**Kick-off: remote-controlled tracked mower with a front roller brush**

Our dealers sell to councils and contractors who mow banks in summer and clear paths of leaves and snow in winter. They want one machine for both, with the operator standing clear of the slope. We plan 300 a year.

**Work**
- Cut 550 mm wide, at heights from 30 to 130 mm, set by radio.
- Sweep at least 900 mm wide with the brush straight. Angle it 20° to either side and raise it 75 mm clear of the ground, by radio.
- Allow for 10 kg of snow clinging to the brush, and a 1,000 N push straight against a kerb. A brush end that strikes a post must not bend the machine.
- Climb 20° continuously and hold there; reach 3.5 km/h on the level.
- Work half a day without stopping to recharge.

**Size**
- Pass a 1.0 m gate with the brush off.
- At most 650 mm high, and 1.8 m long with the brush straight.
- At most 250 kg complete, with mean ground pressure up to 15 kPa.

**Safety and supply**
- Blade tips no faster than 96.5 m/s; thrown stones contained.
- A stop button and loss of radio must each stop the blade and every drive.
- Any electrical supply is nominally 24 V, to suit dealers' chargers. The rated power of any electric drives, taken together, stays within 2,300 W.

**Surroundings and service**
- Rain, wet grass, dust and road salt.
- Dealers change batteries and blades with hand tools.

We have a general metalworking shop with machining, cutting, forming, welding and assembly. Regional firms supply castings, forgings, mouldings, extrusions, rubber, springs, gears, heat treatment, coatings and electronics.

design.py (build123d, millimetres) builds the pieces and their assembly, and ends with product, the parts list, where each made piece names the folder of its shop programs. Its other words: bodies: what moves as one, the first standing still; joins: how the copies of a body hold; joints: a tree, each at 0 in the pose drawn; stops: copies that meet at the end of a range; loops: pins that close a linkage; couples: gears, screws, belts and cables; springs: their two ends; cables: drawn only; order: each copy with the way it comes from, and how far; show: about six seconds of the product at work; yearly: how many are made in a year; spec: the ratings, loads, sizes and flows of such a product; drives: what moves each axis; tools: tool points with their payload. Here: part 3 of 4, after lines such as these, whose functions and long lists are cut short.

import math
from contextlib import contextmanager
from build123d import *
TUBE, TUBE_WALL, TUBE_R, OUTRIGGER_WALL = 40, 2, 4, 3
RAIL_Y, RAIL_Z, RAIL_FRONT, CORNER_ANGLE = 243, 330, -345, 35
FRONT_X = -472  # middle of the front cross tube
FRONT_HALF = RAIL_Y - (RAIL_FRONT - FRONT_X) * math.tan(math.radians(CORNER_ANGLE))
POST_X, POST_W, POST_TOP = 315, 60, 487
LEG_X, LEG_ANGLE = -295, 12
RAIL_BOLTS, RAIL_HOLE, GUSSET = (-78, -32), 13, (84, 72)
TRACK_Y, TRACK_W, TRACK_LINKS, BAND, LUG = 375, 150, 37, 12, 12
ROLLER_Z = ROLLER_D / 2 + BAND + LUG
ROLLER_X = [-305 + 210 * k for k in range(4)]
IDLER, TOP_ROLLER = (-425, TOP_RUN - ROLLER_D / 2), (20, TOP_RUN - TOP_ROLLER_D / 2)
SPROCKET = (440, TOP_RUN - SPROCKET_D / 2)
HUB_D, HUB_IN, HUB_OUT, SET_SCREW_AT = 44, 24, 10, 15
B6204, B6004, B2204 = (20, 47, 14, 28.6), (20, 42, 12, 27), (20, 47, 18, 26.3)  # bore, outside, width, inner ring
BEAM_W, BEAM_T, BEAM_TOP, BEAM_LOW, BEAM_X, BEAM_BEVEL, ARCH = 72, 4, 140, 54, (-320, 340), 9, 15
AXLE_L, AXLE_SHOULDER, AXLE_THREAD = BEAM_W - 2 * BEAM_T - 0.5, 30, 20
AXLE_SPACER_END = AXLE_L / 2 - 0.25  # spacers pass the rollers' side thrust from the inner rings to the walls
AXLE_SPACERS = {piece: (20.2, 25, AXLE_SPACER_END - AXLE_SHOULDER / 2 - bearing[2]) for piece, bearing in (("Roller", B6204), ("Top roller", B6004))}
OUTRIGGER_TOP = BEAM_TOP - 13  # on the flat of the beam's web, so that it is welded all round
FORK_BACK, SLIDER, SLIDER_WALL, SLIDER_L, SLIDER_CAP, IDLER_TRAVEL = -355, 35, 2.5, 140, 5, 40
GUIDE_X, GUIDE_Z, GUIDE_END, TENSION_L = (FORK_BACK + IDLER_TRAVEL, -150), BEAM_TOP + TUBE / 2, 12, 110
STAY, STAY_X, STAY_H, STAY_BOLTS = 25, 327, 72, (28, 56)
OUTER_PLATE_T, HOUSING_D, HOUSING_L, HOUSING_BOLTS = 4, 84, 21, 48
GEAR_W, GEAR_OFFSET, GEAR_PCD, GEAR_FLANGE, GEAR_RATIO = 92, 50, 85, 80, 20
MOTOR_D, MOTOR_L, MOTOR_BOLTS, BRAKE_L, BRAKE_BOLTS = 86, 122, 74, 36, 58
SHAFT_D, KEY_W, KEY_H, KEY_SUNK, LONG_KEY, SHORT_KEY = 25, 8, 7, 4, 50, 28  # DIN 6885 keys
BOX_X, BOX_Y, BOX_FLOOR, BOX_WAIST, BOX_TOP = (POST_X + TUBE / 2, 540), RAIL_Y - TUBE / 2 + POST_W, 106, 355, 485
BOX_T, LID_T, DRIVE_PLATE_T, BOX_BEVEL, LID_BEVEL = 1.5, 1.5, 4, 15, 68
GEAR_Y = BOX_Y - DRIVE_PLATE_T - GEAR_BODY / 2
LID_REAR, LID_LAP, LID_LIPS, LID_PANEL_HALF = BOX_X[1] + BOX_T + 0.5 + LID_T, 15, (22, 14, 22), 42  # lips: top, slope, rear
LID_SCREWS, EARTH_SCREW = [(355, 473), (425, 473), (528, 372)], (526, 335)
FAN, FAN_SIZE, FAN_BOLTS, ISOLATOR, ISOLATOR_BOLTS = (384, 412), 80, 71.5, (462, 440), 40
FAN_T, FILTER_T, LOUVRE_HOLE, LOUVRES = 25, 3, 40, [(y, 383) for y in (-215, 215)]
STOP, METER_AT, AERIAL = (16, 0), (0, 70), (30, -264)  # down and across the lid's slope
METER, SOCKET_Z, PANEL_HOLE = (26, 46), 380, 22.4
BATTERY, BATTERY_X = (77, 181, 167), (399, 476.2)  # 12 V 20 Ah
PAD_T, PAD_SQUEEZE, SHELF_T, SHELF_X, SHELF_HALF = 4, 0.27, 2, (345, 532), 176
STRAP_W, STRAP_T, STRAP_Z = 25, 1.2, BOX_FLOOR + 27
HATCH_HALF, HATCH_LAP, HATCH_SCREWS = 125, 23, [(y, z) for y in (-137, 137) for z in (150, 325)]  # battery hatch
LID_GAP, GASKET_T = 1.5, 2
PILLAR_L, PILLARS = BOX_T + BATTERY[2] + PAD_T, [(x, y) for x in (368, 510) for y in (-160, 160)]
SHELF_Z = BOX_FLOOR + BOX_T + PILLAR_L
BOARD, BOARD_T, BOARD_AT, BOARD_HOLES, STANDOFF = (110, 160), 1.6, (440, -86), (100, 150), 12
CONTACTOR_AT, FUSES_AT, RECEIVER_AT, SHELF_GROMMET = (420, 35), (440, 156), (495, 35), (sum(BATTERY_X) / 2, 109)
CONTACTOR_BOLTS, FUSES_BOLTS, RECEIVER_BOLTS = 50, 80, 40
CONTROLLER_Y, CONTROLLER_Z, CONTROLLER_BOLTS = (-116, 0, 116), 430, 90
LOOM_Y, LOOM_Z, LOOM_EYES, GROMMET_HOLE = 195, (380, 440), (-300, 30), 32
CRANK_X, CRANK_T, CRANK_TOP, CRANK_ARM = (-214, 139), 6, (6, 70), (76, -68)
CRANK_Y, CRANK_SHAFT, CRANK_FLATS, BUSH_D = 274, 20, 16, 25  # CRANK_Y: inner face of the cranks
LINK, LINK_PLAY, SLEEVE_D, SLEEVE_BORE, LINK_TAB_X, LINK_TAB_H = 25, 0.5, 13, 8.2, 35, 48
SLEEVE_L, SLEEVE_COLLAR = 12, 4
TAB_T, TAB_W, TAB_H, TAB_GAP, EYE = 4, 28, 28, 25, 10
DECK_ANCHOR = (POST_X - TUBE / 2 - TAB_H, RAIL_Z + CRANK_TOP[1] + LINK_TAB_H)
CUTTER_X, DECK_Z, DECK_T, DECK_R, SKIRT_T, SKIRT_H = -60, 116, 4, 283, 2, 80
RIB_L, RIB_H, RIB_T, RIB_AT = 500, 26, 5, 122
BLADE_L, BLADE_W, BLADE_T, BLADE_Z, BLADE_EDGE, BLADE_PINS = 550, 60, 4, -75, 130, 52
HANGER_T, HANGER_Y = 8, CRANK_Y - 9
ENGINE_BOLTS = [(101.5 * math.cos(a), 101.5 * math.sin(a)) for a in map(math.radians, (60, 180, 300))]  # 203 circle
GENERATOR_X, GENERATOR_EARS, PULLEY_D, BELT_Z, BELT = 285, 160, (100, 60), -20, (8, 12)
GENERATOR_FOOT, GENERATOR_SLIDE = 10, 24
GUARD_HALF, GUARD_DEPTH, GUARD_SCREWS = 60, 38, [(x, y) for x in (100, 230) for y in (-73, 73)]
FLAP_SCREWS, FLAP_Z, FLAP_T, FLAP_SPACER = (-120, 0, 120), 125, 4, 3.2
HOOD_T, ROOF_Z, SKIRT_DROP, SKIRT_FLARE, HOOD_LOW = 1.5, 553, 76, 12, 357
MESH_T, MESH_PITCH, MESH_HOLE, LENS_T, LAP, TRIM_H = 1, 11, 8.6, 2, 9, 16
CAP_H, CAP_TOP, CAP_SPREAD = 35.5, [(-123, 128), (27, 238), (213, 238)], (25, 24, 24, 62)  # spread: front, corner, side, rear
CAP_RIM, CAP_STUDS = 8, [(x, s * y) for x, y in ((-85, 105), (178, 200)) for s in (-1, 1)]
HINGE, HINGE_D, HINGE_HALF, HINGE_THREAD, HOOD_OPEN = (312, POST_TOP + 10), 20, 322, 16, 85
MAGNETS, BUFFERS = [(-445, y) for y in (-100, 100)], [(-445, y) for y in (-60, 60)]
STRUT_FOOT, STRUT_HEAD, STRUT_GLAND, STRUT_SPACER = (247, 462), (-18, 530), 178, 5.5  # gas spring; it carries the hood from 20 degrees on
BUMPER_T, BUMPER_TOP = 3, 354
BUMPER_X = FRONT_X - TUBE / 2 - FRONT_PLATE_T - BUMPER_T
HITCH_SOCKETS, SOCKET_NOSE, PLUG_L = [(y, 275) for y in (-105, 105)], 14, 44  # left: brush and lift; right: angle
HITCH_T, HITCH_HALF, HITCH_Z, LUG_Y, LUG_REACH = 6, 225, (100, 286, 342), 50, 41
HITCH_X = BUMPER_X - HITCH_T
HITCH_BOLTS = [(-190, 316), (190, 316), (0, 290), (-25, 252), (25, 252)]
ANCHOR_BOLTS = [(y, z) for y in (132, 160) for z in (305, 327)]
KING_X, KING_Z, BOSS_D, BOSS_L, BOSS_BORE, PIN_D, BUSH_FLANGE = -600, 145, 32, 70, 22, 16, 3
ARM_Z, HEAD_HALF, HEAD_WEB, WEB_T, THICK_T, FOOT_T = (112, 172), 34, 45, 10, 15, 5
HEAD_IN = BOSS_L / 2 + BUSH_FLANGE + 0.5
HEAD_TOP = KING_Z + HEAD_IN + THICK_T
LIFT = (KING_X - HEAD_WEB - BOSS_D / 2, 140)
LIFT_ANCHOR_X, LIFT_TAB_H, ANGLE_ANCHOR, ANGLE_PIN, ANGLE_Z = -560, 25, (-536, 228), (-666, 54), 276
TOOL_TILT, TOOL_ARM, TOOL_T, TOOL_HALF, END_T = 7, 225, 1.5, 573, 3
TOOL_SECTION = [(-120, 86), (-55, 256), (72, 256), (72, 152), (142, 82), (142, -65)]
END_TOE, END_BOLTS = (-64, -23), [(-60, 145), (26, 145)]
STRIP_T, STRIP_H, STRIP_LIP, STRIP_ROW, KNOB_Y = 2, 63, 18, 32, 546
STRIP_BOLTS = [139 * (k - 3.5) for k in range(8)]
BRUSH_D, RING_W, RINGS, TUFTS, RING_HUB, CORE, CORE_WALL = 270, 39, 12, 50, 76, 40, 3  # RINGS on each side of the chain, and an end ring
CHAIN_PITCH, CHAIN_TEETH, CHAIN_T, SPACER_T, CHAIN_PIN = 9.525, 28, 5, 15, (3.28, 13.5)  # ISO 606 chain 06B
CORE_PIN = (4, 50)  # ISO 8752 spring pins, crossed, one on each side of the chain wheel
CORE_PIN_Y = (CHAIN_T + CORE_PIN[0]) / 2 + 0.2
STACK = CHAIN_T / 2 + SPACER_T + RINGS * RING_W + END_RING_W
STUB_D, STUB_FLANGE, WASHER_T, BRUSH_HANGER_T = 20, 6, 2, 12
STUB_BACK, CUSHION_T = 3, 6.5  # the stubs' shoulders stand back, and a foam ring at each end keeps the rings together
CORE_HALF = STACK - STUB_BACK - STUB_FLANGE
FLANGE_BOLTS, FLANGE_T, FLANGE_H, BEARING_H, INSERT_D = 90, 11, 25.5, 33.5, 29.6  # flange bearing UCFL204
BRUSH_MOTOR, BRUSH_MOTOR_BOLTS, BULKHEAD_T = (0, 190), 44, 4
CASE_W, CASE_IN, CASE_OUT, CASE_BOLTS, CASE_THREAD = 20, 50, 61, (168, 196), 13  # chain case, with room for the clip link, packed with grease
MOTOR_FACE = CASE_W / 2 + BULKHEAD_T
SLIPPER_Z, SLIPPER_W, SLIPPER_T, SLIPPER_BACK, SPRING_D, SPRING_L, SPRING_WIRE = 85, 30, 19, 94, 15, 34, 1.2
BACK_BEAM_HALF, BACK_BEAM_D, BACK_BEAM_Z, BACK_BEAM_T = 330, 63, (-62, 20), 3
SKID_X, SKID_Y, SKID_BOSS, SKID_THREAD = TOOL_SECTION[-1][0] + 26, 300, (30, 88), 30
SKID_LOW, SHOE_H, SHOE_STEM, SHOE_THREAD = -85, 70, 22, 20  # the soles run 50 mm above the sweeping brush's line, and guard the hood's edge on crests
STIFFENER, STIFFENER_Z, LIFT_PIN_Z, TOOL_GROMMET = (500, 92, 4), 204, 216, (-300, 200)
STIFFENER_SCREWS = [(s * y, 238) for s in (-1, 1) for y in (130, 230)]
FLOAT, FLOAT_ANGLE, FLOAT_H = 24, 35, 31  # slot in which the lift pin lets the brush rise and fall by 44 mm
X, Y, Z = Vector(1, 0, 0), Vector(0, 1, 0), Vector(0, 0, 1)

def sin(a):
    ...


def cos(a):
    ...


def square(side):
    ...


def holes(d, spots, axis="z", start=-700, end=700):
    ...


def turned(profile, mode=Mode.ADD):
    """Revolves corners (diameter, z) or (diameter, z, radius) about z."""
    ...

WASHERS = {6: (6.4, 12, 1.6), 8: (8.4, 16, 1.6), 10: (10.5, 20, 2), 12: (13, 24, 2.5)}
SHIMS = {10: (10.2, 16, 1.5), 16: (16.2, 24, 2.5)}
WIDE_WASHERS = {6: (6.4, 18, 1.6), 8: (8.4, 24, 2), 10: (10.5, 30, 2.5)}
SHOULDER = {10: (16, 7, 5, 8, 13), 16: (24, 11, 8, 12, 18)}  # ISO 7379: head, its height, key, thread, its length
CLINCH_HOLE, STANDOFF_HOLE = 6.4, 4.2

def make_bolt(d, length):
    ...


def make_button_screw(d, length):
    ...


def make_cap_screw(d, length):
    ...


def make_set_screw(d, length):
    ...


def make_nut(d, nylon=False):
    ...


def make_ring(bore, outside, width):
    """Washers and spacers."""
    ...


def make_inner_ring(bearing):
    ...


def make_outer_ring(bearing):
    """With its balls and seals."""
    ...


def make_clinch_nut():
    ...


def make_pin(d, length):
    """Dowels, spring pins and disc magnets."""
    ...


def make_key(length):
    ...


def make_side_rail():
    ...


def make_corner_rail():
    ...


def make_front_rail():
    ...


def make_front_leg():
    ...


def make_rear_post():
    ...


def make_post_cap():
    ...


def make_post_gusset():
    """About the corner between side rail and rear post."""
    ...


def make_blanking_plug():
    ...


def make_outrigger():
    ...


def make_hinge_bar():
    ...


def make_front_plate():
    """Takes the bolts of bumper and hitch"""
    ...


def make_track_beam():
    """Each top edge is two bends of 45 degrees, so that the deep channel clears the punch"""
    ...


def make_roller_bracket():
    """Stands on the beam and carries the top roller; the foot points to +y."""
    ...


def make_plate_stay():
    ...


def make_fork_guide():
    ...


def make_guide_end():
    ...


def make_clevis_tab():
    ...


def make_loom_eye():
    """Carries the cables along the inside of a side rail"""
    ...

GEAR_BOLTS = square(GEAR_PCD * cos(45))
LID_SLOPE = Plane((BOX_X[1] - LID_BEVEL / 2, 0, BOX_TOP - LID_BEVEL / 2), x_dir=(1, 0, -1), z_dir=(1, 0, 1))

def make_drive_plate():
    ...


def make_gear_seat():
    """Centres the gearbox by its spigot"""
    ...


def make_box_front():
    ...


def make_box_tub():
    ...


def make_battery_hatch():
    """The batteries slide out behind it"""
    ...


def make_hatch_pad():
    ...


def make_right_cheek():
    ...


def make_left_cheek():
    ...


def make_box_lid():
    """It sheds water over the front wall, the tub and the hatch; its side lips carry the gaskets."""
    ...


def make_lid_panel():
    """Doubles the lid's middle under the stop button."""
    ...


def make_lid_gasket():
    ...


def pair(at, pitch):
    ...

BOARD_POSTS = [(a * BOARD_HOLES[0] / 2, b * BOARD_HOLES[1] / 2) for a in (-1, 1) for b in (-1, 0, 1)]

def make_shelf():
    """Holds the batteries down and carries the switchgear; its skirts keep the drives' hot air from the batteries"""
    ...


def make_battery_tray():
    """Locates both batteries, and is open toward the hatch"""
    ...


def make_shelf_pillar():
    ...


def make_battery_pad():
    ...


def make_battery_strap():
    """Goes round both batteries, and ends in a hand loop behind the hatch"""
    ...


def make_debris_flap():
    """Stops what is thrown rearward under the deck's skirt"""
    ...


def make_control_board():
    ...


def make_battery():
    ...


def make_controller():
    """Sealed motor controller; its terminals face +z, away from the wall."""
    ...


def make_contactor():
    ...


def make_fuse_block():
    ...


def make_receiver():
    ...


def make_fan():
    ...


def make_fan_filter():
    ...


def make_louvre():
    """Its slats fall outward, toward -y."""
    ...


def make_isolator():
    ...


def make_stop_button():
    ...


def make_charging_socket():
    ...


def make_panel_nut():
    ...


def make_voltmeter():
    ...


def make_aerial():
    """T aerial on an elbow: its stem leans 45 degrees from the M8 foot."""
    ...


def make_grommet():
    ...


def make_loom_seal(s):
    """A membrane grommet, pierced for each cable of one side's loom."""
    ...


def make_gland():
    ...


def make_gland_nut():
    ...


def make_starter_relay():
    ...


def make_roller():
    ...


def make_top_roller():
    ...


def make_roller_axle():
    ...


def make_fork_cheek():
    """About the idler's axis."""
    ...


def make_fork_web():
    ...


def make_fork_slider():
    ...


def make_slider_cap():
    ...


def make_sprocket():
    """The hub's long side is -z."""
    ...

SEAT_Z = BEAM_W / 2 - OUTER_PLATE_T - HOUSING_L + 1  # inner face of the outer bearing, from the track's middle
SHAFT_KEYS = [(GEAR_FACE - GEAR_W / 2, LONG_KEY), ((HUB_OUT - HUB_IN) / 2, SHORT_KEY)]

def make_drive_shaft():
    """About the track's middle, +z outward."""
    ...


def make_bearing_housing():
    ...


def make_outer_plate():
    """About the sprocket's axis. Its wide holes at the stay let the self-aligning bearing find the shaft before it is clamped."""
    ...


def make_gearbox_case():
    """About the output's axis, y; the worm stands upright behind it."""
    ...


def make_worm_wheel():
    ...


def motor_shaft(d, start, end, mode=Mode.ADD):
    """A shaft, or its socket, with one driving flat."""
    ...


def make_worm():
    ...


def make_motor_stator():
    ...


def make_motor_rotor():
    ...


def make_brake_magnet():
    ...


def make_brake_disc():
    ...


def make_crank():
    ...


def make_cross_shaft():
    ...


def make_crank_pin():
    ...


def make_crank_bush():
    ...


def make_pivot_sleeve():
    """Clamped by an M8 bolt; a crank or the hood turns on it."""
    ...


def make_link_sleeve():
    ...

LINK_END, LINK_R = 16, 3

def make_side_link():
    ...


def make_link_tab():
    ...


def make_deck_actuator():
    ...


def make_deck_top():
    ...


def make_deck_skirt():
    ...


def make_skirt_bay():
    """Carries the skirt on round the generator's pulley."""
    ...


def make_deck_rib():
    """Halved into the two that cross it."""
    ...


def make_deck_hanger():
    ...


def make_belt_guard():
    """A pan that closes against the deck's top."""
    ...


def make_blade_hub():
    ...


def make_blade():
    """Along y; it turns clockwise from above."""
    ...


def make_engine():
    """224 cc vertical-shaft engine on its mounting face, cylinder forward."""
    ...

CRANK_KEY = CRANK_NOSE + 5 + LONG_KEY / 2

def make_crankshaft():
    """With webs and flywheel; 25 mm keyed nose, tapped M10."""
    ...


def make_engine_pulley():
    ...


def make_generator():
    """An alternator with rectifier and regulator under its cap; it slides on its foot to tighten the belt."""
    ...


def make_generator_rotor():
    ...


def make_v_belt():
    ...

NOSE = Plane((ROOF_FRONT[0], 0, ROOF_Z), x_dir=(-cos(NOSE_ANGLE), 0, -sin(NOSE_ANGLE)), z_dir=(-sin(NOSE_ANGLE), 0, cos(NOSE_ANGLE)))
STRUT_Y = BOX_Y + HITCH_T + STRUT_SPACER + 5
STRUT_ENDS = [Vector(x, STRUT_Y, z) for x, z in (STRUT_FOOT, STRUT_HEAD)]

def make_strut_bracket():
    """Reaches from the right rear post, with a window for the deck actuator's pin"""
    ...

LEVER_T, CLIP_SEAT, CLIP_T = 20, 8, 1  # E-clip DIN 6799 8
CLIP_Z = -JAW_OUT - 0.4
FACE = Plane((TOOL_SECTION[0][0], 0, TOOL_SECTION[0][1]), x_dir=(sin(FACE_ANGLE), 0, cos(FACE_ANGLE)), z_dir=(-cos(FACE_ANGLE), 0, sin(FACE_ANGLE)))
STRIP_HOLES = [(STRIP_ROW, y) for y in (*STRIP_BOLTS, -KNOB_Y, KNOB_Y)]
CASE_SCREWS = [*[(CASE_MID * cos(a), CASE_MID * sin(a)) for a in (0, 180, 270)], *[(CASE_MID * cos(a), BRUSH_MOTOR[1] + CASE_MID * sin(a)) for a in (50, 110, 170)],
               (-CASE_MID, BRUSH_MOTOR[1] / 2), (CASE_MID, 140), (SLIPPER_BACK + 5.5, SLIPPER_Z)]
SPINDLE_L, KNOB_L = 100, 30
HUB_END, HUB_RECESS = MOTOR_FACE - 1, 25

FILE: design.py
def make_brush_motor_shaft():
    with BuildPart() as shaft:
        turned([(0, HUB_END - MOTOR_FACE), (22, HUB_END - MOTOR_FACE), (22, 10), (30, 10), (30, 30), (0, 30)])
        motor_shaft(18, 0.2 - MOTOR_FACE, 0)
        holes(8, [(0, 0)], "z", -MOTOR_FACE, 21 - MOTOR_FACE)
    return shaft.part


# ---------------------------------------------------------------- where each copy goes, in the order of assembly

PLACES, BODIES, JOINS, ORDER = {}, {"frame": []}, [], []
bench = {"steps": ORDER, "body": "frame", "frame": Location()}


def at(point, z=Z, x=None):
    return Plane(Vector(point), x_dir=x and Vector(x), z_dir=Vector(z)).location


def turned_by(frame, way):
    return [round(v, 5) for v in (frame * Pos(Vector(way).normalized())).position - frame.position]


def point(frame, *xyz):
    return tuple(round(v, 3) for v in (frame * Pos(*xyz)).position)


def put(piece, place, way=Z, travel=60, body=None, along=False, **joins):
    """Adds a copy, in the coordinates of the group on the bench; along: in one step with the copy before it."""
    PLACES.setdefault(piece, []).append(bench["frame"] * place)
    copy = f"{piece}-{len(PLACES[piece])}"
    BODIES.setdefault(body or bench["body"], []).append(copy)
    if along:
        bench["steps"][-1]["put"].append(copy)
    elif isinstance(way, str):
        bench["steps"].append({"put": [copy], "in_place": way})
    else:
        bench["steps"].append({"put": [copy], "from": turned_by(bench["frame"], way), "travel": travel} if bench["steps"] else {"put": [copy]})
    JOINS.extend([copy, other, kind] for kind, others in joins.items() for other in ([others] if isinstance(others, str) else others))
    return copy


def fasten(piece, points, out, body=None, travel=None, **joins):
    """Screws, nuts and washers that bear at these points and come from the side out."""
    travel = travel or 12 + (int(piece.rpartition("x")[2]) if piece[-1].isdigit() and "x" in piece else 10)
    return [put(piece, at(p, out), out, travel, body, k > 0, **joins) for k, p in enumerate(points)]


@contextmanager
def group(name, way, travel, body=None, frame=Location(), path=None):
    """What is built aside and then put in as one; way is in the group's coordinates."""
    outer = dict(bench)
    bench.update(steps=[], body=body or outer["body"], frame=outer["frame"] * frame)
    yield
    move = {"path": [[round(v * Vector(p).length, 3) for v in turned_by(bench["frame"], p)] for p in path]} if path else {"from": turned_by(bench["frame"], way), "travel": travel}
    outer["steps"] += [{"group": name, "steps": bench["steps"]}, {"put": ["@" + name], **move}]
    bench.update(outer)


SIDES = {"left": -1, "right": 1}
BEAM_OUT, RAIL_IN, RAIL_OUT = TRACK_Y + BEAM_W / 2, RAIL_Y - TUBE / 2, RAIL_Y + TUBE / 2
TAB_Y = (TAB_GAP + TAB_T) / 2
DECK, HEAD = Pos(CUTTER_X, 0, DECK_Z), Pos(KING_X, 0, KING_Z)
TOOL = Pos(LIFT[0], 0, LIFT[1]) * Rot(0, TOOL_TILT, 0) * Pos(-TOOL_ARM, 0, 0)
LIFT_ANCHOR = (LIFT_ANCHOR_X, 0, HEAD_TOP + LIFT_TAB_H)
LIFT_PIN = point(TOOL, TOOL_SECTION[2][0] + STIFFENER[2] + FLOAT_H, 0, LIFT_PIN_Z)
ANGLE_ENDS = [Vector(*p, ANGLE_Z) for p in (ANGLE_ANCHOR, ANGLE_PIN)]
ACROSS_ROD = Z.cross(ANGLE_ENDS[1] - ANGLE_ENDS[0]).normalized()
named = {}


def weld_chassis():
    """MIG fillet welds, in a jig."""
    front = put("Front rail", at((FRONT_X, -FRONT_HALF, RAIL_Z), -Z, Y))
    put("Front plate", Pos(BUMPER_X + BUMPER_T, 0, 0), -X, weld=front)
    posts, caps = [], []
    for side, s in SIDES.items():
        corner = put("Corner rail", at((FRONT_X, s * FRONT_HALF, RAIL_Z), Z * -s, (cos(CORNER_ANGLE), s * sin(CORNER_ANGLE), 0)), Y * s, weld=front)
        rail = named[side, "rail"] = put("Side rail", at((RAIL_FRONT, s * RAIL_Y, RAIL_Z), Z * s, X), X, weld=corner)
        for x in LOOM_EYES:
            put("Loom eye", Pos(x, 0, 0) * Rot(0, 0, 90 - 90 * s), Y * -s, weld=rail)
        leg = put("Front leg", at((LEG_X, s * RAIL_Y, OUTRIGGER_TOP), -Y, (-sin(LEG_ANGLE), 0, cos(LEG_ANGLE))), -Z, weld=rail)
        posts.append(put("Rear post", at((POST_X, s * (BOX_Y - POST_W / 2), OUTRIGGER_TOP), X, Z), X, weld=rail))
        caps.append(put("Post cap", Pos(POST_X, s * (BOX_Y - POST_W / 2), POST_TOP - TUBE_WALL), weld=posts[-1]))
        put("Post gusset", Pos(POST_X - TUBE / 2, s * (RAIL_OUT - TUBE_R - TAB_T / 2), RAIL_Z + TUBE / 2), Y * s, weld=[rail, posts[-1]])
        feet = [put("Outrigger", at((x, s * (RAIL_Y - TUBE / 2), OUTRIGGER_TOP - TUBE / 2), Z, Y * s), -Z, weld=on) for x, on in ((LEG_X, leg), (POST_X, posts[-1]))]
        for k in (-1, 1):
            put("Clevis tab", at((POST_X - TUBE / 2, s * RAIL_Y + k * TAB_Y, DECK_ANCHOR[1]), -Y, Z), -X, weld=posts[-1])
        with group(f"{side} beam", Y * s, 80):
            beam = put("Track beam", Pos(0, s * TRACK_Y, 0), weld=feet)
            put("Roller bracket", at((TOP_ROLLER[0], s * (TRACK_Y - AXLE_L / 2 - HITCH_T), BEAM_TOP), Z, X * s), weld=beam)
            put("Plate stay", Pos(STAY_X, s * (BEAM_OUT - OUTER_PLATE_T - STAY / 2), BEAM_TOP), weld=beam)
            guide = put("Fork guide", Pos(GUIDE_X[0], s * TRACK_Y, GUIDE_Z), weld=beam)
            named[side, "guide"], named[side, "guide end"] = guide, put("Guide end", at((GUIDE_X[1], s * TRACK_Y, GUIDE_Z), X, Y), X, weld=guide)
    put("Hinge bar", at((HINGE[0], 0, HINGE[1]), Y), weld=caps)
    put("Strut bracket", Pos(0, BOX_Y, 0), Y, weld=posts[1])
    wall = named["wall"] = put("Box front", Pos(BOX_X[0], 0, 0), X, weld=posts)
    tub = named["tub"] = put("Box tub", Location(), X, weld=wall)
    put("Battery tray", Pos(sum(BATTERY_X) / 2, 0, BOX_FLOOR + BOX_T), Z, 390, weld=tub)
    for (side, s), post in zip(SIDES.items(), posts):
        plate = put("Drive plate", Pos(0, s * (BOX_Y + DRIVE_PLATE_T / 2), 0), Y * s, 30, weld=[post, tub])
        put("Gear seat", Pos(SPROCKET[0], s * (BOX_Y - DRIVE_PLATE_T / 2), SPROCKET[1]), Y * -s, weld=plate)
        named[side, "cheek"] = put(f"{side.capitalize()} cheek", Pos(0, s * (BOX_Y + BOX_T / 2), 0), Y * s, weld=[post, plate])


def fit_roller(name, piece, size, x, y, z, way, travel, carrier="frame"):
    with group(name, way, travel, carrier):
        wheel = named[name] = put(piece, at((x, y, z), Y), body=name)
        axle = put("Roller axle", at((x, y, z), Y), Y, 70)
        for k in (-1, 1):
            seat = at((x, y + k * AXLE_SHOULDER / 2, z), Y * k)
            put(f"Bearing {size} outer ring", seat, Y * k, 30, name, press=wheel)
            put(f"Bearing {size} inner ring", seat, along=True, press=axle)
            put(f"{piece} spacer", at((x, y + k * AXLE_SPACER_END, z), Y * -k), Y * k, 20)


def fit_running_gear(side, s):
    y, out = s * TRACK_Y, Y * s
    for n, x in enumerate(ROLLER_X, 1):
        fit_roller(f"{side} roller {n}", "Roller", 6204, x, y, ROLLER_Z, -Z, 90)
    for k in (-1, 1):
        fasten("Bolt M10x20", [(x, y + k * BEAM_W / 2, ROLLER_Z) for x in ROLLER_X], Y * k)
    x, z = TOP_ROLLER
    fit_roller(f"{side} top roller", "Top roller", 6004, x, y, z, Z, 80)
    fasten("Bolt M10x20", [(x, y - s * (AXLE_L / 2 + HITCH_T), z)], -out)
    fasten("Wide washer M10", [(x, y + s * AXLE_L / 2, z)], out)
    fasten("Bolt M10x20", [(x, y + s * (AXLE_L / 2 + 2.5), z)], out)
    x, z = IDLER
    with group(f"{side} fork", -X, 130, f"{side} fork"):
        fork = named[side, "fork"] = put("Fork web", Pos(FORK_BACK, y, z))
        for k in (-1, 1):
            put("Fork cheek", Pos(x, y + k * (BEAM_W - BEAM_T) / 2, z), Y * k, weld=fork)
        slider = put("Fork slider", Pos(FORK_BACK, y, GUIDE_Z), X, weld=fork)
        named[side, "cap"] = put("Slider cap", at((FORK_BACK + SLIDER_L, y, GUIDE_Z), X, Y), X, weld=slider)
        fit_roller(f"{side} idler", "Roller", 6204, x, y, z, -X, 80, f"{side} fork")
        for k in (-1, 1):
            fasten("Bolt M10x20", [(x, y + k * BEAM_W / 2, z)], Y * k)
    with group(f"{side} tension screw", X, 80, f"{side} tension screw"):
        named[side, "screw"] = put(f"Bolt M12x{TENSION_L}", at((FORK_BACK + SLIDER_L + SLIDER_CAP + TENSION_L, y, GUIDE_Z), X))
        named[side, "lock nut"] = put("Nut M12", at((GUIDE_X[1] + GUIDE_END, y, GUIDE_Z), X), -X, 85, f"{side} lock nut")

def fit_track_drive(side, s):
    (x, z), out, shaft, rotor = SPROCKET, Y * s, f"{side} sprocket", f"{side} motor"
    foot, top = Pos(x + GEAR_OFFSET, s * GEAR_Y, z + GEAR_FLANGE), z + GEAR_FLANGE + MOTOR_L
    axle = at((x, s * TRACK_Y, z), out, Z)
    with group(f"{side} gearmotor", None, None, path=[(0, -5 * s, 0), (0, 0, 400)]):
        put("Gearbox case", Pos(x, s * GEAR_Y, z))
        named[side, "worm wheel"] = put("Worm wheel", at((x, s * GEAR_Y, z), out, Z), body=shaft, along=True)
        named[side, "worm"] = put("Worm", Pos(x + GEAR_OFFSET, s * GEAR_Y, z), body=rotor, along=True)
        named[side, "motor"] = [put("Motor stator", foot), put("Motor rotor", foot, body=rotor, along=True)]
        fasten("Cap screw M6x16", [point(foot, a, b, 8) for a, b in square(MOTOR_BOLTS)], Z)
        put("Brake magnet", foot * Pos(0, 0, MOTOR_L))
        put("Brake disc", foot * Pos(0, 0, MOTOR_L), body=rotor, along=True)
        fasten("Cap screw M4x40", [(a, b, top + BRAKE_L - 6) for a, b in pair((x + GEAR_OFFSET, s * GEAR_Y), BRAKE_BOLTS)], Z)
    fasten("Bolt M8x16", [(x + a, s * (BOX_Y + DRIVE_PLATE_T), z + b) for a, b in GEAR_BOLTS], out)
    with group(f"{side} drive shaft", out, 200, shaft, frame=Location()):
        put("Drive shaft", axle)
        for h, length in SHAFT_KEYS:
            put(f"Key 8x7x{length}", axle * at((SHAFT_D / 2 - KEY_SUNK, 0, h), X, Z), Z, 20)
        named[side, "sprocket"] = put("Sprocket", axle, out)
        fasten("Set screw M6x6", [point(axle, SHAFT_D / 2 - KEY_SUNK + KEY_H + 6, 0, -SET_SCREW_AT)], Z)
    fasten("Wide washer M10", [(x, s * (GEAR_Y - GEAR_W / 2), z)], -out, shaft)
    fasten("Bolt M10x20", [(x, s * (GEAR_Y - GEAR_W / 2 - 2.5), z)], -out, shaft)  # only retains the keyed shaft
    with group(f"{side} outer bearing", out, 40):  # pressed on by its inner ring, through the housing's open back
        housing = put("Bearing housing", at((x, s * (BEAM_OUT - OUTER_PLATE_T - HOUSING_L), z), out, Z))
        put("Bearing 2204 outer ring", axle * Pos(0, 0, SEAT_Z), -out, 30, press=housing)
        put("Bearing 2204 inner ring", axle * Pos(0, 0, SEAT_Z), body=shaft, along=True, press=f"Drive shaft-{len(PLACES['Drive shaft'])}")
    put("Outer plate", Pos(x, s * (BEAM_OUT - OUTER_PLATE_T / 2), z), out)
    fasten("Bolt M8x16", [(x + a, s * BEAM_OUT, z + b) for a, b in square(HOUSING_BOLTS)], out)
    fasten("Wide washer M8", [(STAY_X, s * BEAM_OUT, BEAM_TOP + h) for h in STAY_BOLTS], out)
    fasten("Bolt M8x20", [(STAY_X, s * (BEAM_OUT + 2), BEAM_TOP + h) for h in STAY_BOLTS], out)
    fasten("Button screw M6x12", [(EARTH_SCREW[0], s * (BOX_Y + DRIVE_PLATE_T), EARTH_SCREW[1])], out)  # earthing point


def fit_electrics():
    floor, top, wall = BOX_FLOOR + BOX_T, SHELF_Z + SHELF_T, BOX_X[0] + BOX_T
    for side, s in SIDES.items():
        put(f"{side.capitalize()} loom seal", at((BOX_X[0], s * LOOM_Y, LOOM_Z[0]), X, Y), X, 20, glue=named["wall"])
        fasten("Cable gland", [(BOX_X[0], s * LOOM_Y, LOOM_Z[1])], -X)
        fasten("Gland nut", [(wall, s * LOOM_Y, LOOM_Z[1])], X)
    for x in LOOM_EYES:
        fasten("Grommet", [(x - BOX_T / 2, s * LOOM_Y, LOOM_Z[0]) for s in (-1, 1)], X)
    fasten("Clinch nut M5", [(wall, y, FLAP_Z) for y in FLAP_SCREWS], X, travel=12, press=named["wall"])
    put("Debris flap", Pos(BOX_X[0], 0, 0), -X)
    fasten("Flap spacer", [(BOX_X[0], y, FLAP_Z) for y in FLAP_SCREWS], -X)
    fasten("Wide washer M6", [(BOX_X[0] - FLAP_SPACER, y, FLAP_Z) for y in FLAP_SCREWS], -X)
    fasten("Button screw M5x10", [(BOX_X[0] - FLAP_SPACER - 1.6, y, FLAP_Z) for y in FLAP_SCREWS], -X)
    fasten("Clinch nut M5", [(BOX_X[1] - BOX_T, *p) for p in HATCH_SCREWS], -X, travel=12, press=named["tub"])
    for x, y in PILLARS:
        put("Shelf pillar", Pos(x, y, floor), Z, 390)
    fasten("Button screw M6x12", [(x, y, BOX_FLOOR) for x, y in PILLARS], -Z)
    cells = [put("Battery", Pos(x, 0, floor + BOX_T), Z, 390) for x in BATTERY_X]
    put("Battery strap", Pos(sum(BATTERY_X) / 2, 0, STRAP_Z), "tied", tie=cells)
    with group("shelf", Z, 390):
        shelf = put("Shelf", Pos(0, 0, SHELF_Z))
        for x in BATTERY_X:
            put("Battery pad", at((x, 0, SHELF_Z), -Z, X), -Z, glue=shelf)
        put("Grommet", Pos(*SHELF_GROMMET, SHELF_Z + (SHELF_T - BOX_T) / 2), Z, 20)
        posts = [(BOARD_AT[0] + x, BOARD_AT[1] + y) for x, y in BOARD_POSTS]
        for p in posts:
            put("Standoff", Pos(*p, SHELF_Z), -Z, 20, press=shelf)
        put("Control board", Pos(*BOARD_AT, SHELF_Z + STANDOFF))
        fasten("Cap screw M3x8", [(*p, SHELF_Z + STANDOFF + BOARD_T) for p in posts], Z)
        for unit, spot, pitch in (("Contactor", CONTACTOR_AT, CONTACTOR_BOLTS), ("Fuse block", FUSES_AT, FUSES_BOLTS), ("Receiver", RECEIVER_AT, RECEIVER_BOLTS)):
            put(unit, Pos(*spot, top))
            fasten("Button screw M5x10", [(*p, SHELF_Z) for p in pair(spot, pitch)], -Z)
    fasten("Button screw M6x12", [(x, y, top) for x, y in PILLARS], Z)
    with group("hatch", X, 60):
        hatch = put("Battery hatch", Location())
        put("Hatch pad", at((BOX_X[1], 0, floor + BATTERY[2] / 2), -X, Y), -X, glue=hatch)
    fasten("Button screw M5x10", [(BOX_X[1] + BOX_T, *p) for p in HATCH_SCREWS], X)
    for unit, y in zip(("Track controller", "Brush controller", "Track controller"), CONTROLLER_Y):
        put(unit, at((wall, y, CONTROLLER_Z), X, Y), Z, 110)
        fasten("Button screw M5x10", [(BOX_X[0], y + k * CONTROLLER_BOLTS / 2, CONTROLLER_Z) for k in (-1, 1)], -X)
    for s in (-1, 1):
        put("Fan filter", at((FAN[0], s * BOX_Y, FAN[1]), Y * -s, X), Z, 120)
        put("Fan", at((FAN[0], s * (BOX_Y - FILTER_T), FAN[1]), Y * -s, X), Z, 120)
        fasten("Button screw M4x12", [(FAN[0] + a, s * (BOX_Y + BOX_T), FAN[1] + b) for a, b in square(FAN_BOLTS)], Y * s)
    put("Isolator", at((ISOLATOR[0], -BOX_Y - BOX_T, ISOLATOR[1]), -Y, X), -Y)
    fasten("Button screw M5x10", [(a, -BOX_Y, b) for a, b in pair(ISOLATOR, ISOLATOR_BOLTS)], Y)
    slope, up = LID_SLOPE.location, LID_SLOPE.z_dir
    with group("box lid", Z, 160):
        lid = put("Box lid", Location())
        for s in (-1, 1):
            fasten("Clinch nut M5", [(x, s * (BOX_Y - LID_GAP - LID_T), z) for x, z in LID_SCREWS], Y * -s, press=lid)
            put("Lid gasket", Pos(0, s * (BOX_Y - LID_GAP + GASKET_T / 2), 0), Y * s, 20, glue=lid)
        put("Lid panel", Location(), glue=lid)
        put("Aerial", slope * Pos(*AERIAL, 0), up, 30)
        fasten("Lock nut M8", [point(slope, *AERIAL, -LID_T)], -up)
        put("Stop button", slope * Pos(*STOP, LID_T), up)
        fasten("Panel nut", [point(slope, *STOP, -LID_T)], -up, travel=50)
        put("Voltmeter", slope * Pos(*METER_AT, 0), up, 30, snap=lid)
        put("Charging socket", at((LID_REAR, 0, SOCKET_Z), X), X, 40)
        fasten("Panel nut", [(LID_REAR - LID_T, 0, SOCKET_Z)], -X, travel=28)
        for y, z in LOUVRES:
            put("Louvre", at((LID_REAR, y, z), X, Y), X, 20, snap=lid)
    for s in (-1, 1):
        fasten("Button screw M5x10", [(x, s * (BOX_Y + BOX_T), z) for x, z in LID_SCREWS], Y * s)


def fit_deck():
    with group("deck", -Z, 420, "deck", DECK):
        top = put("Deck top", Location())
        skirt = put("Deck skirt", Location(), -Z, weld=top)
        put("Skirt bay", Location(), X, weld=[top, skirt])
        ribs = [put("Deck rib", Pos(0, s * RIB_AT, DECK_T + RIB_H / 2), weld=top) for s in (-1, 1)]
        for s in (-1, 1):
            put("Deck rib", at((s * RIB_AT, 0, DECK_T + RIB_H / 2), -Z, Y), weld=[top, *ribs])
            put("Deck hanger", Pos(0, s * (HANGER_Y + HANGER_T / 2), 0), weld=top)
        named["engine"] = [put("Engine", Pos(0, 0, DECK_T), Z, 110), put("Crankshaft", Location(), body="cutter", along=True)]
        fasten("Washer M8", [(x, y, 0) for x, y in ENGINE_BOLTS], -Z)
        fasten("Bolt M8x20", [(x, y, -1.6) for x, y in ENGINE_BOLTS], -Z)
        put("Generator", Pos(GENERATOR_X, 0, DECK_T))
        named["generator pulley"] = put("Generator rotor", Pos(GENERATOR_X, 0, 0), body="generator", along=True)
        for piece, z, out in (("Washer M8", DECK_T + GENERATOR_FOOT, Z), ("Bolt M8x30", DECK_T + GENERATOR_FOOT + 1.6, Z), ("Lock nut M8", 0, -Z)):
            fasten(piece, [(GENERATOR_X, k * GENERATOR_EARS / 2, z) for k in (-1, 1)], out)
        put(f"Key 8x7x{LONG_KEY}", at((SHAFT_D / 2 - KEY_SUNK, 0, CRANK_KEY), X, Z), X, 20, "cutter")
        named["engine pulley"] = put("Engine pulley", Location(), -Z, 90, "cutter")
        put("V-belt", Pos(0, 0, BELT_Z), "wound")  # endless: laid on with the generator slid in
        put("Belt guard", Location(), -Z, 90)
        fasten("Button screw M6x12", [(x, y, -HOOD_T) for x, y in GUARD_SCREWS], -Z)
        with group("blade hub", -Z, 60, "cutter"):
            hub = put("Blade hub", Location())
            for k in (-1, 1):
                put("Dowel", Pos(0, k * BLADE_PINS / 2, BLADE_Z), -Z, 20, press=hub)
        put("Blade", Pos(0, 0, BLADE_Z), -Z, 30, "cutter")
        fasten("Wide washer M10", [(0, 0, BLADE_Z)], -Z, "cutter")
        fasten("Bolt M10x35", [(0, 0, BLADE_Z - 2.5)], -Z, "cutter")


def fit_actuator(name, piece, anchor, pin, motor_side, way, travel=60):
    aim = (Vector(pin) - Vector(anchor)).normalized()
    named[name] = [put(piece, at(anchor, motor_side, aim), way, travel, name), put(piece + " rod", at(pin, motor_side, aim), body=name + " rod", along=True)]


def fit_pin(d, length, face, out, body, shim=False):
    """A shoulder screw: its nut tightens on the shoulder, and leaves the eyes free. A shim under the head takes up all but 0.5 of the play."""
    head = Vector(face) + out * SHIMS[d][2] * shim
    thread, end = SHOULDER[d][3], head - out * length
    if shim:
        fasten(f"Shim {d}", [face], out, body)
    fasten(f"Shoulder screw {d}x{length}", [head], out, body, length + SHOULDER[d][4] + 2)
    fasten(f"Washer M{thread}", [end], -out, body)
    fasten(f"Lock nut M{thread}", [end - out * WASHERS[thread][2]], -out, body)


def fit_clevis_pin(centre, out, body):
    fit_pin(10, 35, Vector(centre) + out * (TAB_GAP / 2 + TAB_T), out, body, True)


def fit_deck_lift():
    face = CRANK_Y + CRANK_T
    put("Starter relay", at((sum(RAIL_BOLTS) / 2, -RAIL_IN, RAIL_Z), Y, X), Y)
    for piece, y in (("Rail spacer", RAIL_IN), ("Washer M8", RAIL_OUT), ("Bolt M8x55", RAIL_OUT + 1.6)):
        fasten(piece, [(x, -y, RAIL_Z) for x in RAIL_BOLTS], -Y, travel=70)
    for y, out in ((RAIL_IN, -Y), (RAIL_OUT, Y)):  # both rails are one piece, and the right one carries no relay
        fasten("Blanking plug", [(x, y, RAIL_Z) for x in RAIL_BOLTS], out, snap=named["right", "rail"])
    for side, s in SIDES.items():
        for x in CRANK_X:
            put("Crank bush", at((x, 0, RAIL_Z), Y * s), Y * s, press=named[side, "rail"])
        put("Crank pin", at((CRANK_X[0], 0, RAIL_Z), Y * s, X), Y * -s, 70, f"{side} front crank")
    fit_deck()
    put("Cross shaft", at((CRANK_X[1], 0, RAIL_Z), Y, X), Y, 570, "rear cranks")
    for side, s in SIDES.items():
        out, cranks, high = Y * s, list(zip(CRANK_X, (f"{side} front crank", "rear cranks"))), RAIL_Z + CRANK_TOP[1]
        for x, body in cranks:
            put("Crank", Pos(x, s * (CRANK_Y + CRANK_T / 2), RAIL_Z), out, 30, body)
            fasten("Wide washer M10", [(x, s * face, RAIL_Z)], out, body)
            fasten("Bolt M10x20", [(x, s * (face + 2.5), RAIL_Z)], out, body)
        pins = [(x + CRANK_ARM[0], RAIL_Z + CRANK_ARM[1]) for x in CRANK_X]
        fasten("Pivot sleeve", [(x, s * (HANGER_Y + HANGER_T), z) for x, z in pins], out, "deck")
        fasten("Button screw M8x20", [(x, s * (HANGER_Y + HANGER_T + SLEEVE_L), z) for x, z in pins], out, "deck")
        with group(f"{side} link", Z, 60, f"{side} link"):
            link = put("Side link", Pos(CRANK_X[0] + CRANK_TOP[0] - LINK_END, s * RAIL_Y, high))
            for k in (-1, 1):
                put("Link tab", Pos(LINK_TAB_X, s * RAIL_Y + k * TAB_Y, high), Y * k, weld=link)
            for x, body in cranks:
                put("Link sleeve", at((x + CRANK_TOP[0], s * RAIL_Y, high), out), out, 50, body)
        for x, body in cranks:
            fasten("Bolt M8x65", [(x + CRANK_TOP[0], s * face, high)], out, body)
            fasten("Washer M8", [(x + CRANK_TOP[0], s * (RAIL_Y - LINK / 2 - LINK_PLAY), high)], -out, body)
            fasten("Lock nut M8", [(x + CRANK_TOP[0], s * (RAIL_Y - LINK / 2 - LINK_PLAY - 1.6), high)], -out, body)
        anchor, pin = [(x, s * RAIL_Y, DECK_ANCHOR[1]) for x in (DECK_ANCHOR[0], LINK_TAB_X)]
        fit_actuator(f"{side} deck actuator", "Deck actuator", anchor, pin, -out, Z)
        fit_clevis_pin(anchor, out, "frame")
        fit_clevis_pin(pin, out, f"{side} link")


def fit_bushes(boss, centre, axis):
    for k in (-1, 1):
        put("Pivot bush", at(Vector(centre) + axis * (k * BOSS_L / 2), axis * k), axis * k, 30, press=boss)


def fit_hitch():
    with group("bumper", -X, 180):
        bumper = put("Bumper", Location())
        fasten("Hitch socket", [(BUMPER_X, *p) for p in HITCH_SOCKETS], -X, travel=30)
        fasten("Panel nut", [(BUMPER_X + BUMPER_T, *p) for p in HITCH_SOCKETS], X, travel=28)
    for piece, spots in (("Magnet", MAGNETS), ("Hood buffer", BUFFERS)):
        for x, y in spots:
            put(piece, Pos(x, y, BUMPER_TOP), glue=bumper)
    with group("hitch", -X, 60):
        plate = put("Hitch plate", Pos(HITCH_X, 0, 0))
        lugs = [put("Hitch lug", Pos(HITCH_X, s * (LUG_Y + HITCH_T / 2), 0), -X, weld=plate) for s in (-1, 1)]
        arms = [put("Push arm", Pos(KING_X, 0, z), -X, weld=[plate, *lugs]) for z in ARM_Z]
        boss = put("Pivot boss", HEAD, Z, 100, weld=arms)
        for k in (-1, 1):
            put("Angle tab", Pos(*ANGLE_ANCHOR, ANGLE_Z + k * TAB_Y), -X, weld=plate)
        fit_bushes(boss, HEAD.position, Z)
    fasten("Bolt M10x20", [(HITCH_X, y, z) for y, z in HITCH_BOLTS], -X)
    fasten("Bolt M8x16", [(HITCH_X, y, z) for y, z in ANCHOR_BOLTS], -X)
    fasten("Hitch plug", [(BUMPER_X - 3, *p) for p in HITCH_SOCKETS], -X)
    with group("head", -X, 100, "head"):
        web = put("Head web", HEAD)
        head = put("Head top", HEAD, weld=web)
        put("Head foot", HEAD, -Z, weld=web)
        boss = put("Pivot boss", at((LIFT[0], 0, LIFT[1]), Y), -X, weld=web)
        for k in (-1, 1):
            put("Lift tab", at((LIFT_ANCHOR_X, k * TAB_Y, HEAD_TOP), -Y, X), weld=head)
        put("Lever post", at((*ANGLE_PIN, HEAD_TOP), Z, ACROSS_ROD), weld=head)
        fit_bushes(boss, (LIFT[0], 0, LIFT[1]), Y)
    fit_pin(PIN_D, 100, (KING_X, 0, HEAD_TOP), Z, "head", True)
    fit_actuator("angle actuator", "Hitch actuator", *ANGLE_ENDS, -Z, -ACROSS_ROD)
    fit_clevis_pin(ANGLE_ENDS[0], Z, "frame")
    put("Shear pin", Pos(ANGLE_ENDS[1]), Z, 60, "head")
    put("E-clip", Pos(*ANGLE_PIN, ANGLE_Z + CLIP_Z - CLIP_T), -X, 20, "head")


def fit_chain_case():
    """Built round the middle of the core, before the rings go on."""
    x, z = BRUSH_MOTOR
    with group("case wall", -Y, 600, "tool"):
        wall = put("Motor bulkhead", Location())
        put("Felt ring", at((0, -MOTOR_FACE, 0), Y), -Y, 20, glue=wall)
        motor = at((x, -MOTOR_FACE, z), -Y, X)
        named["brush motor"] = [put("Brush motor", motor, -Y), put("Brush motor shaft", motor, body="brush motor", along=True)]
        fasten("Button screw M6x12", [(x + a, -CASE_W / 2, z + b) for a, b in square(BRUSH_MOTOR_BOLTS)], Y)
        named["motor wheel"] = put("Motor chain wheel", at((x, 0, z), -Y, X), Y, 40, "brush motor")
        fasten("Wide washer M8", [(x, 0, z)], Y, "brush motor")
        fasten("Button screw M8x20", [(x, 2, z)], Y, "brush motor")
    put("Chain", Location(), "wound", body="tool")  # closed by its clip link while the case is open
    put("Case rim", Location(), Y, 600, "tool")
    put("Chain slipper", Pos(0, 0, SLIPPER_Z), Y, 40, "tool")
    put("Slipper spring", at((SLIPPER_BACK, 0, SLIPPER_Z), -X), Y, 40, "tool")
    with group("case cover", Y, 600, "tool"):
        cover = put("Case cover", Location())
        put("Felt ring", at((0, CASE_W / 2 + 2, 0), -Y), Y, 20, glue=cover)
    fasten("Button screw M4x25", [(a, CASE_W / 2 + TOOL_T, b) for a, b in CASE_SCREWS], Y, "tool")


def fit_brush_roller():
    with group("brush roller", (-0.35, 0, -0.94), 330, "brush"):
        core = put("Brush core", at((0, -CORE_HALF, 0), Z, Y))
        for s in (-1, 1):
            put("Brush stub", at((0, s * (STACK - STUB_BACK), 0), Y * s), Y * s, weld=core)
        put("Core pin", at((0, -CORE_PIN_Y, -CORE_PIN[1] / 2), Z), Z, press=core)
        named["brush wheel"] = put("Brush chain wheel", at((0, 0, 0), Y, X), Y, 580)
        put("Core pin", at((-CORE_PIN[1] / 2, CORE_PIN_Y, 0), X), X, press=core)
        for s in (-1, 1):
            put("Chain spacer", at((0, s * CHAIN_T / 2, 0), Y * s, X), Y * s, 580)
        fit_chain_case()
        for s in (-1, 1):
            out, seat = Y * s, at((0, s * (TOOL_HALF - BRUSH_HANGER_T), 0), Y * -s, X)
            for k in range(RINGS + 1):
                start = CHAIN_T / 2 + SPACER_T + k * RING_W
                put("Brush ring" if k < RINGS else "End ring", at((0, s * start, 0), out, Z if k % 2 else X), out, round(TOOL_HALF - start))
            put("Core washer", at((0, s * STACK, 0), out), out)
            put("Stack cushion", at((0, s * (STACK + WASHER_T), 0), out), out)
            with group(f"brush bearing {s:+}", out, 60, "tool"):
                put("Brush hanger", Pos(0, s * (TOOL_HALF - BRUSH_HANGER_T / 2), 0))
                put("Flange bearing", seat, -out)
                put("Flange bearing ring", seat, body="brush", along=True)
                fasten("Wide washer M10", [point(seat, *p, FLANGE_T) for p in pair((0, 0), FLANGE_BOLTS)], -out)
                fasten("Bolt M10x25", [point(seat, *p, FLANGE_T + 2.5) for p in pair((0, 0), FLANGE_BOLTS)], -out)
                fasten("Set screw M6x6", [point(seat, (STUB_D - 0.03) / 2 + 6, 0, BEARING_H - 4)], X, "brush")


def fit_tool():
    face, back, beam_top = FACE.location, TOOL_SECTION[2][0], BACK_BEAM_Z[1] + BACK_BEAM_T
    with group("tool", -X, 80, "tool", TOOL):
        hood = put("Brush hood", Location())
        beam = put("Back beam", Location(), X, weld=hood)
        stiffener = put("Back stiffener", Pos(back, 0, 0), X, weld=hood)
        for s in (-1, 1):
            put("End plate", Pos(0, s * (TOOL_HALF + END_T / 2), 0), Y * s, weld=hood)
            put("Lift ear", Pos(TOOL_ARM, s * (HEAD_IN + WEB_T / 2), 0), X, 80, weld=[beam, hood, stiffener])
            put("Skid boss", Pos(SKID_X, s * SKID_Y, beam_top), -Z, 100, weld=beam)
            put("Float tab", at((back + STIFFENER[2], s * TAB_Y, LIFT_PIN_Z), Y, Z), X, weld=stiffener)
        fasten("Button screw M6x16", [(back + STIFFENER[2], *p) for p in STIFFENER_SCREWS], X)
        fasten("Lock nut M6", [(back - TOOL_T, *p) for p in STIFFENER_SCREWS], -X)
        put("Grommet", at((back, *TOOL_GROMMET), -X), -X, 20)
        put("Front strip", face, FACE.z_dir)
        fasten("Bolt M8x16", [point(face, STRIP_ROW, y, STRIP_T) for y in STRIP_BOLTS], FACE.z_dir)
        for s in (-1, 1):
            with group(f"strip knob {s:+}", FACE.z_dir, 40):
                put("Strip knob", face * Pos(STRIP_ROW, s * KNOB_Y, KNOB_L - 10))
                put("Nut M8", face * Pos(STRIP_ROW, s * KNOB_Y, STRIP_T), -FACE.z_dir, 30)
        fasten("Lock nut M8", [point(face, u, y, -TOOL_T) for u, y in STRIP_HOLES], -FACE.z_dir)
        fit_brush_roller()
        for s in (-1, 1):
            fasten("Bolt M8x12", [(a, s * (TOOL_HALF + END_T), b) for a, b in END_BOLTS], Y * s)
        fasten("Bolt M8x16", [(back + STIFFENER[2], 0, z) for z in CASE_BOLTS], X)
        for s in (-1, 1):
            with group(f"skid spindle {s:+}", Z, 80):
                put("Skid spindle", Pos(SKID_X, s * SKID_Y, SKID_LOW + SHOE_H - SHOE_THREAD + SPINDLE_L))
                put("Nut M16", Pos(SKID_X, s * SKID_Y, beam_top), -Z, 80)
            put("Skid shoe", Pos(SKID_X, s * SKID_Y, SKID_LOW), -Z, 60)
    fit_pin(PIN_D, 100, (LIFT[0], -HEAD_IN - WEB_T, LIFT[1]), -Y, "tool", True)
    fit_actuator("lift actuator", "Lift actuator", LIFT_ANCHOR, LIFT_PIN, -Y, (0.2, 0, 1), 60)
    fit_clevis_pin(LIFT_ANCHOR, -Y, "head")
    fit_clevis_pin(LIFT_PIN, -Y, "tool")


def fit_hood():
    nose, inward, (foot, head) = NOSE.location, -NOSE.z_dir, STRUT_ENDS
    put("Strut spacer", at(foot - Y * 5, -Y), Y, 20)
    fit_actuator("gas spring", "Gas spring", foot, head, Y, Y, 40)
    fasten("Shoulder screw 10x16", [foot + Y * 5.5], Y, travel=32)
    with group("hood", Z, 220, "hood"):
        roof = put("Hood roof", Location())
        front = named["nose"] = put("Hood nose", Location(), -X, weld=roof)  # TIG, ground flush
        put("Strut lug", Pos(0, STRUT_Y + 5 + STRUT_SPACER, 0), -Z, weld=roof)
        put("Grille", nose * Pos(0, 0, -HOOD_T - MESH_T), inward, weld=front)
        for side, s in SIDES.items():
            put("Hood lug", Pos(HINGE[0], s * (HINGE_HALF + (SLEEVE_L - SLEEVE_COLLAR) / 2), HINGE[1]), X, weld=roof)
        for side, s in SIDES.items():
            put("Eye lens", nose * Pos(0, 0, -HOOD_T - LENS_T / 2) * Rot(90 - 90 * s, 0, 0), inward, 20, glue=front)
            put(f"{side.capitalize()} trim", Location(), Y * s, 30, glue=roof)
        with group("cap", Z, 60, frame=Pos(0, 0, ROOF_Z)):
            panel = put("Cap panel", Pos(0, 0, CAP_H))
            for x, y in CAP_STUDS:
                put("Stud", at((x, y, CAP_H), -Z), -Z, weld=panel)
            put("Hood cap", Location(), -Z)
            fasten("Cap spacer", [(x, y, CAP_H - HOOD_T) for x, y in CAP_STUDS], -Z, travel=60)
        fasten("Lock nut M5", [(x, y, ROOF_Z - HOOD_T) for x, y in CAP_STUDS], -Z)
    for s in (-1, 1):
        fasten("Pivot sleeve", [(HINGE[0], s * HINGE_HALF, HINGE[1])], Y * s)
        fasten("Bolt M8x25", [(HINGE[0], s * (HINGE_HALF + SLEEVE_L), HINGE[1])], Y * s)
    under_skirt = [[0, 0, -70], [0, 200, 0]]
    for piece, place, path in (("Strut spacer", at(head + Y * 5, Y), under_skirt), ("Shoulder screw 10x16", at(head - Y * 5.5, -Y), [[0, -35, 0], *under_skirt])):
        copy = put(piece, place, body="hood")
        bench["steps"][-1] = {"put": [copy], "path": path}


weld_chassis()
for side, s in SIDES.items():
    fit_running_gear(side, s)
    fit_track_drive(side, s)
fit_electrics()
fit_deck_lift()
fit_hitch()
fit_tool()
fit_hood()
for side, s in SIDES.items():
    named[side, "track"] = put("Track", Pos(0, s * TRACK_Y, 0), "wound")


def copies(piece, shape):
    return [place * shape for place in PLACES[piece]]


if __name__ == "__main__":
    assembly = Compound(children=[
        *copies("Front rail", make_front_rail()),  # Front rail
        *copies("Front plate", make_front_plate()),  # Front plate
        *copies("Corner rail", make_corner_rail()),  # Corner rail
        *copies("Side rail", make_side_rail()),  # Side rail
        *copies("Loom eye", make_loom_eye()),  # Loom eye
        *copies("Front leg", make_front_leg()),  # Front leg
        *copies("Rear post", make_rear_post()),  # Rear post
        *copies("Post cap", make_post_cap()),  # Post cap
        *copies("Post gusset", make_post_gusset()),  # Post gusset
        *copies("Outrigger", make_outrigger()),  # Outrigger
        *copies("Clevis tab", make_clevis_tab()),  # Clevis tab
        *copies("Track beam", make_track_beam()),  # Track beam
        *copies("Roller bracket", make_roller_bracket()),  # Roller bracket
        *copies("Plate stay", make_plate_stay()),  # Plate stay
        *copies("Fork guide", make_fork_guide()),  # Fork guide
        *copies("Guide end", make_guide_end()),  # Guide end
        *copies("Hinge bar", make_hinge_bar()),  # Hinge bar
        *copies("Strut bracket", make_strut_bracket()),  # Strut bracket
        *copies("Box front", make_box_front()),  # Box front
        *copies("Box tub", make_box_tub()),  # Box tub
        *copies("Battery tray", make_battery_tray()),  # Battery tray
        *copies("Drive plate", make_drive_plate()),  # Drive plate
        *copies("Gear seat", make_gear_seat()),  # Gear seat
        *copies("Left cheek", make_left_cheek()),  # Left cheek
        *copies("Right cheek", make_right_cheek()),  # Right cheek
        *copies("Roller", make_roller()),  # Roller
        *copies("Roller axle", make_roller_axle()),  # Roller axle
        *copies("Bearing 6204 outer ring", make_outer_ring(B6204)),  # Bearing 6204 outer ring
        *copies("Bearing 6204 inner ring", make_inner_ring(B6204)),  # Bearing 6204 inner ring
        *copies("Roller spacer", make_ring(*AXLE_SPACERS["Roller"])),  # Roller spacer
        *copies("Bolt M10x20", make_bolt(10, 20)),  # Bolt M10x20
        *copies("Top roller", make_top_roller()),  # Top roller
        *copies("Bearing 6004 outer ring", make_outer_ring(B6004)),  # Bearing 6004 outer ring
        *copies("Bearing 6004 inner ring", make_inner_ring(B6004)),  # Bearing 6004 inner ring
        *copies("Top roller spacer", make_ring(*AXLE_SPACERS["Top roller"])),  # Top roller spacer
        *copies("Wide washer M10", make_ring(*WIDE_WASHERS[10])),  # Wide washer M10
        *copies("Fork web", make_fork_web()),  # Fork web
        *copies("Fork cheek", make_fork_cheek()),  # Fork cheek
        *copies("Fork slider", make_fork_slider()),  # Fork slider
        *copies("Slider cap", make_slider_cap()),  # Slider cap
        *copies("Bolt M12x110", make_bolt(12, 110)),  # Bolt M12x110
        *copies("Nut M12", make_nut(12)),  # Nut M12
        *copies("Gearbox case", make_gearbox_case()),  # Gearbox case
        *copies("Worm wheel", make_worm_wheel()),  # Worm wheel
        *copies("Worm", make_worm()),  # Worm
        *copies("Motor stator", make_motor_stator()),  # Motor stator
        *copies("Motor rotor", make_motor_rotor()),  # Motor rotor
        *copies("Cap screw M6x16", make_cap_screw(6, 16)),  # Cap screw M6x16
        *copies("Brake magnet", make_brake_magnet()),  # Brake magnet
        *copies("Brake disc", make_brake_disc()),  # Brake disc
        *copies("Cap screw M4x40", make_cap_screw(4, 40)),  # Cap screw M4x40
        *copies("Bolt M8x16", make_bolt(8, 16)),  # Bolt M8x16
        *copies("Drive shaft", make_drive_shaft()),  # Drive shaft
        *copies("Key 8x7x50", make_key(LONG_KEY)),  # Key 8x7x50
        *copies("Key 8x7x28", make_key(SHORT_KEY)),  # Key 8x7x28
        *copies("Sprocket", make_sprocket()),  # Sprocket
        *copies("Set screw M6x6", make_set_screw(6, 6)),  # Set screw M6x6
        *copies("Bearing housing", make_bearing_housing()),  # Bearing housing
        *copies("Bearing 2204 outer ring", make_outer_ring(B2204)),  # Bearing 2204 outer ring
        *copies("Bearing 2204 inner ring", make_inner_ring(B2204)),  # Bearing 2204 inner ring
        *copies("Outer plate", make_outer_plate()),  # Outer plate

        *copies("Wide washer M8", make_ring(*WIDE_WASHERS[8])),  # Wide washer M8
        *copies("Bolt M8x20", make_bolt(8, 20)),  # Bolt M8x20
        *copies("Left loom seal", make_loom_seal(-1)),  # Left loom seal
        *copies("Right loom seal", make_loom_seal(1)),  # Right loom seal
        *copies("Cable gland", make_gland()),  # Cable gland
        *copies("Gland nut", make_gland_nut()),  # Gland nut
        *copies("Grommet", make_grommet()),  # Grommet
        *copies("Clinch nut M5", make_clinch_nut()),  # Clinch nut M5
        *copies("Debris flap", make_debris_flap()),  # Debris flap
        *copies("Flap spacer", make_ring(5.3, 8, FLAP_SPACER)),  # Flap spacer
        *copies("Wide washer M6", make_ring(*WIDE_WASHERS[6])),  # Wide washer M6
        *copies("Button screw M5x10", make_button_screw(5, 10)),  # Button screw M5x10
        *copies("Shelf pillar", make_shelf_pillar()),  # Shelf pillar
        *copies("Button screw M6x12", make_button_screw(6, 12)),  # Button screw M6x12
        *copies("Battery", make_battery()),  # Battery
        *copies("Battery strap", make_battery_strap()),  # Battery strap
        *copies("Shelf", make_shelf()),  # Shelf
        *copies("Battery pad", make_battery_pad()),  # Battery pad
        *copies("Standoff", make_ring(3, STANDOFF_HOLE, STANDOFF)),  # Standoff
        *copies("Control board", make_control_board()),  # Control board
        *copies("Cap screw M3x8", make_cap_screw(3, 8)),  # Cap screw M3x8
        *copies("Contactor", make_contactor()),  # Contactor
        *copies("Fuse block", make_fuse_block()),  # Fuse block
        *copies("Receiver", make_receiver()),  # Receiver
        *copies("Battery hatch", make_battery_hatch()),  # Battery hatch
        *copies("Hatch pad", make_hatch_pad()),  # Hatch pad
        *copies("Track controller", make_controller()),  # Track controller
        *copies("Brush controller", make_controller()),  # Brush controller
        *copies("Fan", make_fan()),  # Fan
        *copies("Fan filter", make_fan_filter()),  # Fan filter
        *copies("Button screw M4x12", make_button_screw(4, 12)),  # Button screw M4x12
        *copies("Isolator", make_isolator()),  # Isolator
        *copies("Box lid", make_box_lid()),  # Box lid
        *copies("Lid gasket", make_lid_gasket()),  # Lid gasket
        *copies("Lid panel", make_lid_panel()),  # Lid panel
        *copies("Louvre", make_louvre()),  # Louvre
        *copies("Aerial", make_aerial()),  # Aerial
        *copies("Lock nut M8", make_nut(8, nylon=True)),  # Lock nut M8
        *copies("Stop button", make_stop_button()),  # Stop button
        *copies("Panel nut", make_panel_nut()),  # Panel nut
        *copies("Voltmeter", make_voltmeter()),  # Voltmeter
        *copies("Charging socket", make_charging_socket()),  # Charging socket
        *copies("Crank bush", make_crank_bush()),  # Crank bush
        *copies("Starter relay", make_starter_relay()),  # Starter relay
        *copies("Rail spacer", make_ring(8.4, 12.7, TUBE)),  # Rail spacer
        *copies("Washer M8", make_ring(*WASHERS[8])),  # Washer M8
        *copies("Bolt M8x55", make_bolt(8, 55)),  # Bolt M8x55
        *copies("Blanking plug", make_blanking_plug()),  # Blanking plug
        *copies("Crank pin", make_crank_pin()),  # Crank pin
        *copies("Deck top", make_deck_top()),  # Deck top
        *copies("Deck skirt", make_deck_skirt()),  # Deck skirt
        *copies("Skirt bay", make_skirt_bay()),  # Skirt bay
        *copies("Deck rib", make_deck_rib()),  # Deck rib
        *copies("Deck hanger", make_deck_hanger()),  # Deck hanger
        *copies("Engine", make_engine()),  # Engine
        *copies("Crankshaft", make_crankshaft()),  # Crankshaft
        *copies("Generator", make_generator()),  # Generator
        *copies("Generator rotor", make_generator_rotor()),  # Generator rotor
        *copies("Bolt M8x30", make_bolt(8, 30)),  # Bolt M8x30
        *copies("Engine pulley", make_engine_pulley()),  # Engine pulley
        *copies("V-belt", make_v_belt()),  # V-belt
        *copies("Belt guard", make_belt_guard()),  # Belt guard
        *copies("Button screw M6x16", make_button_screw(6, 16)),  # Button screw M6x16
        *copies("Lock nut M6", make_nut(6, nylon=True)),  # Lock nut M6
        *copies("Blade hub", make_blade_hub()),  # Blade hub
        *copies("Dowel", make_pin(8, 14)),  # Dowel
        *copies("Blade", make_blade()),  # Blade
        *copies("Bolt M10x35", make_bolt(10, 35)),  # Bolt M10x35
        *copies("Cross shaft", make_cross_shaft()),  # Cross shaft
        *copies("Crank", make_crank()),  # Crank
        *copies("Pivot sleeve", make_pivot_sleeve()),  # Pivot sleeve
        *copies("Button screw M8x20", make_button_screw(8, 20)),  # Button screw M8x20
        *copies("Side link", make_side_link()),  # Side link
        *copies("Link tab", make_link_tab()),  # Link tab
        *copies("Link sleeve", make_link_sleeve()),  # Link sleeve
        *copies("Bolt M8x65", make_bolt(8, 65)),  # Bolt M8x65
        *copies("Deck actuator", make_deck_actuator()),  # Deck actuator
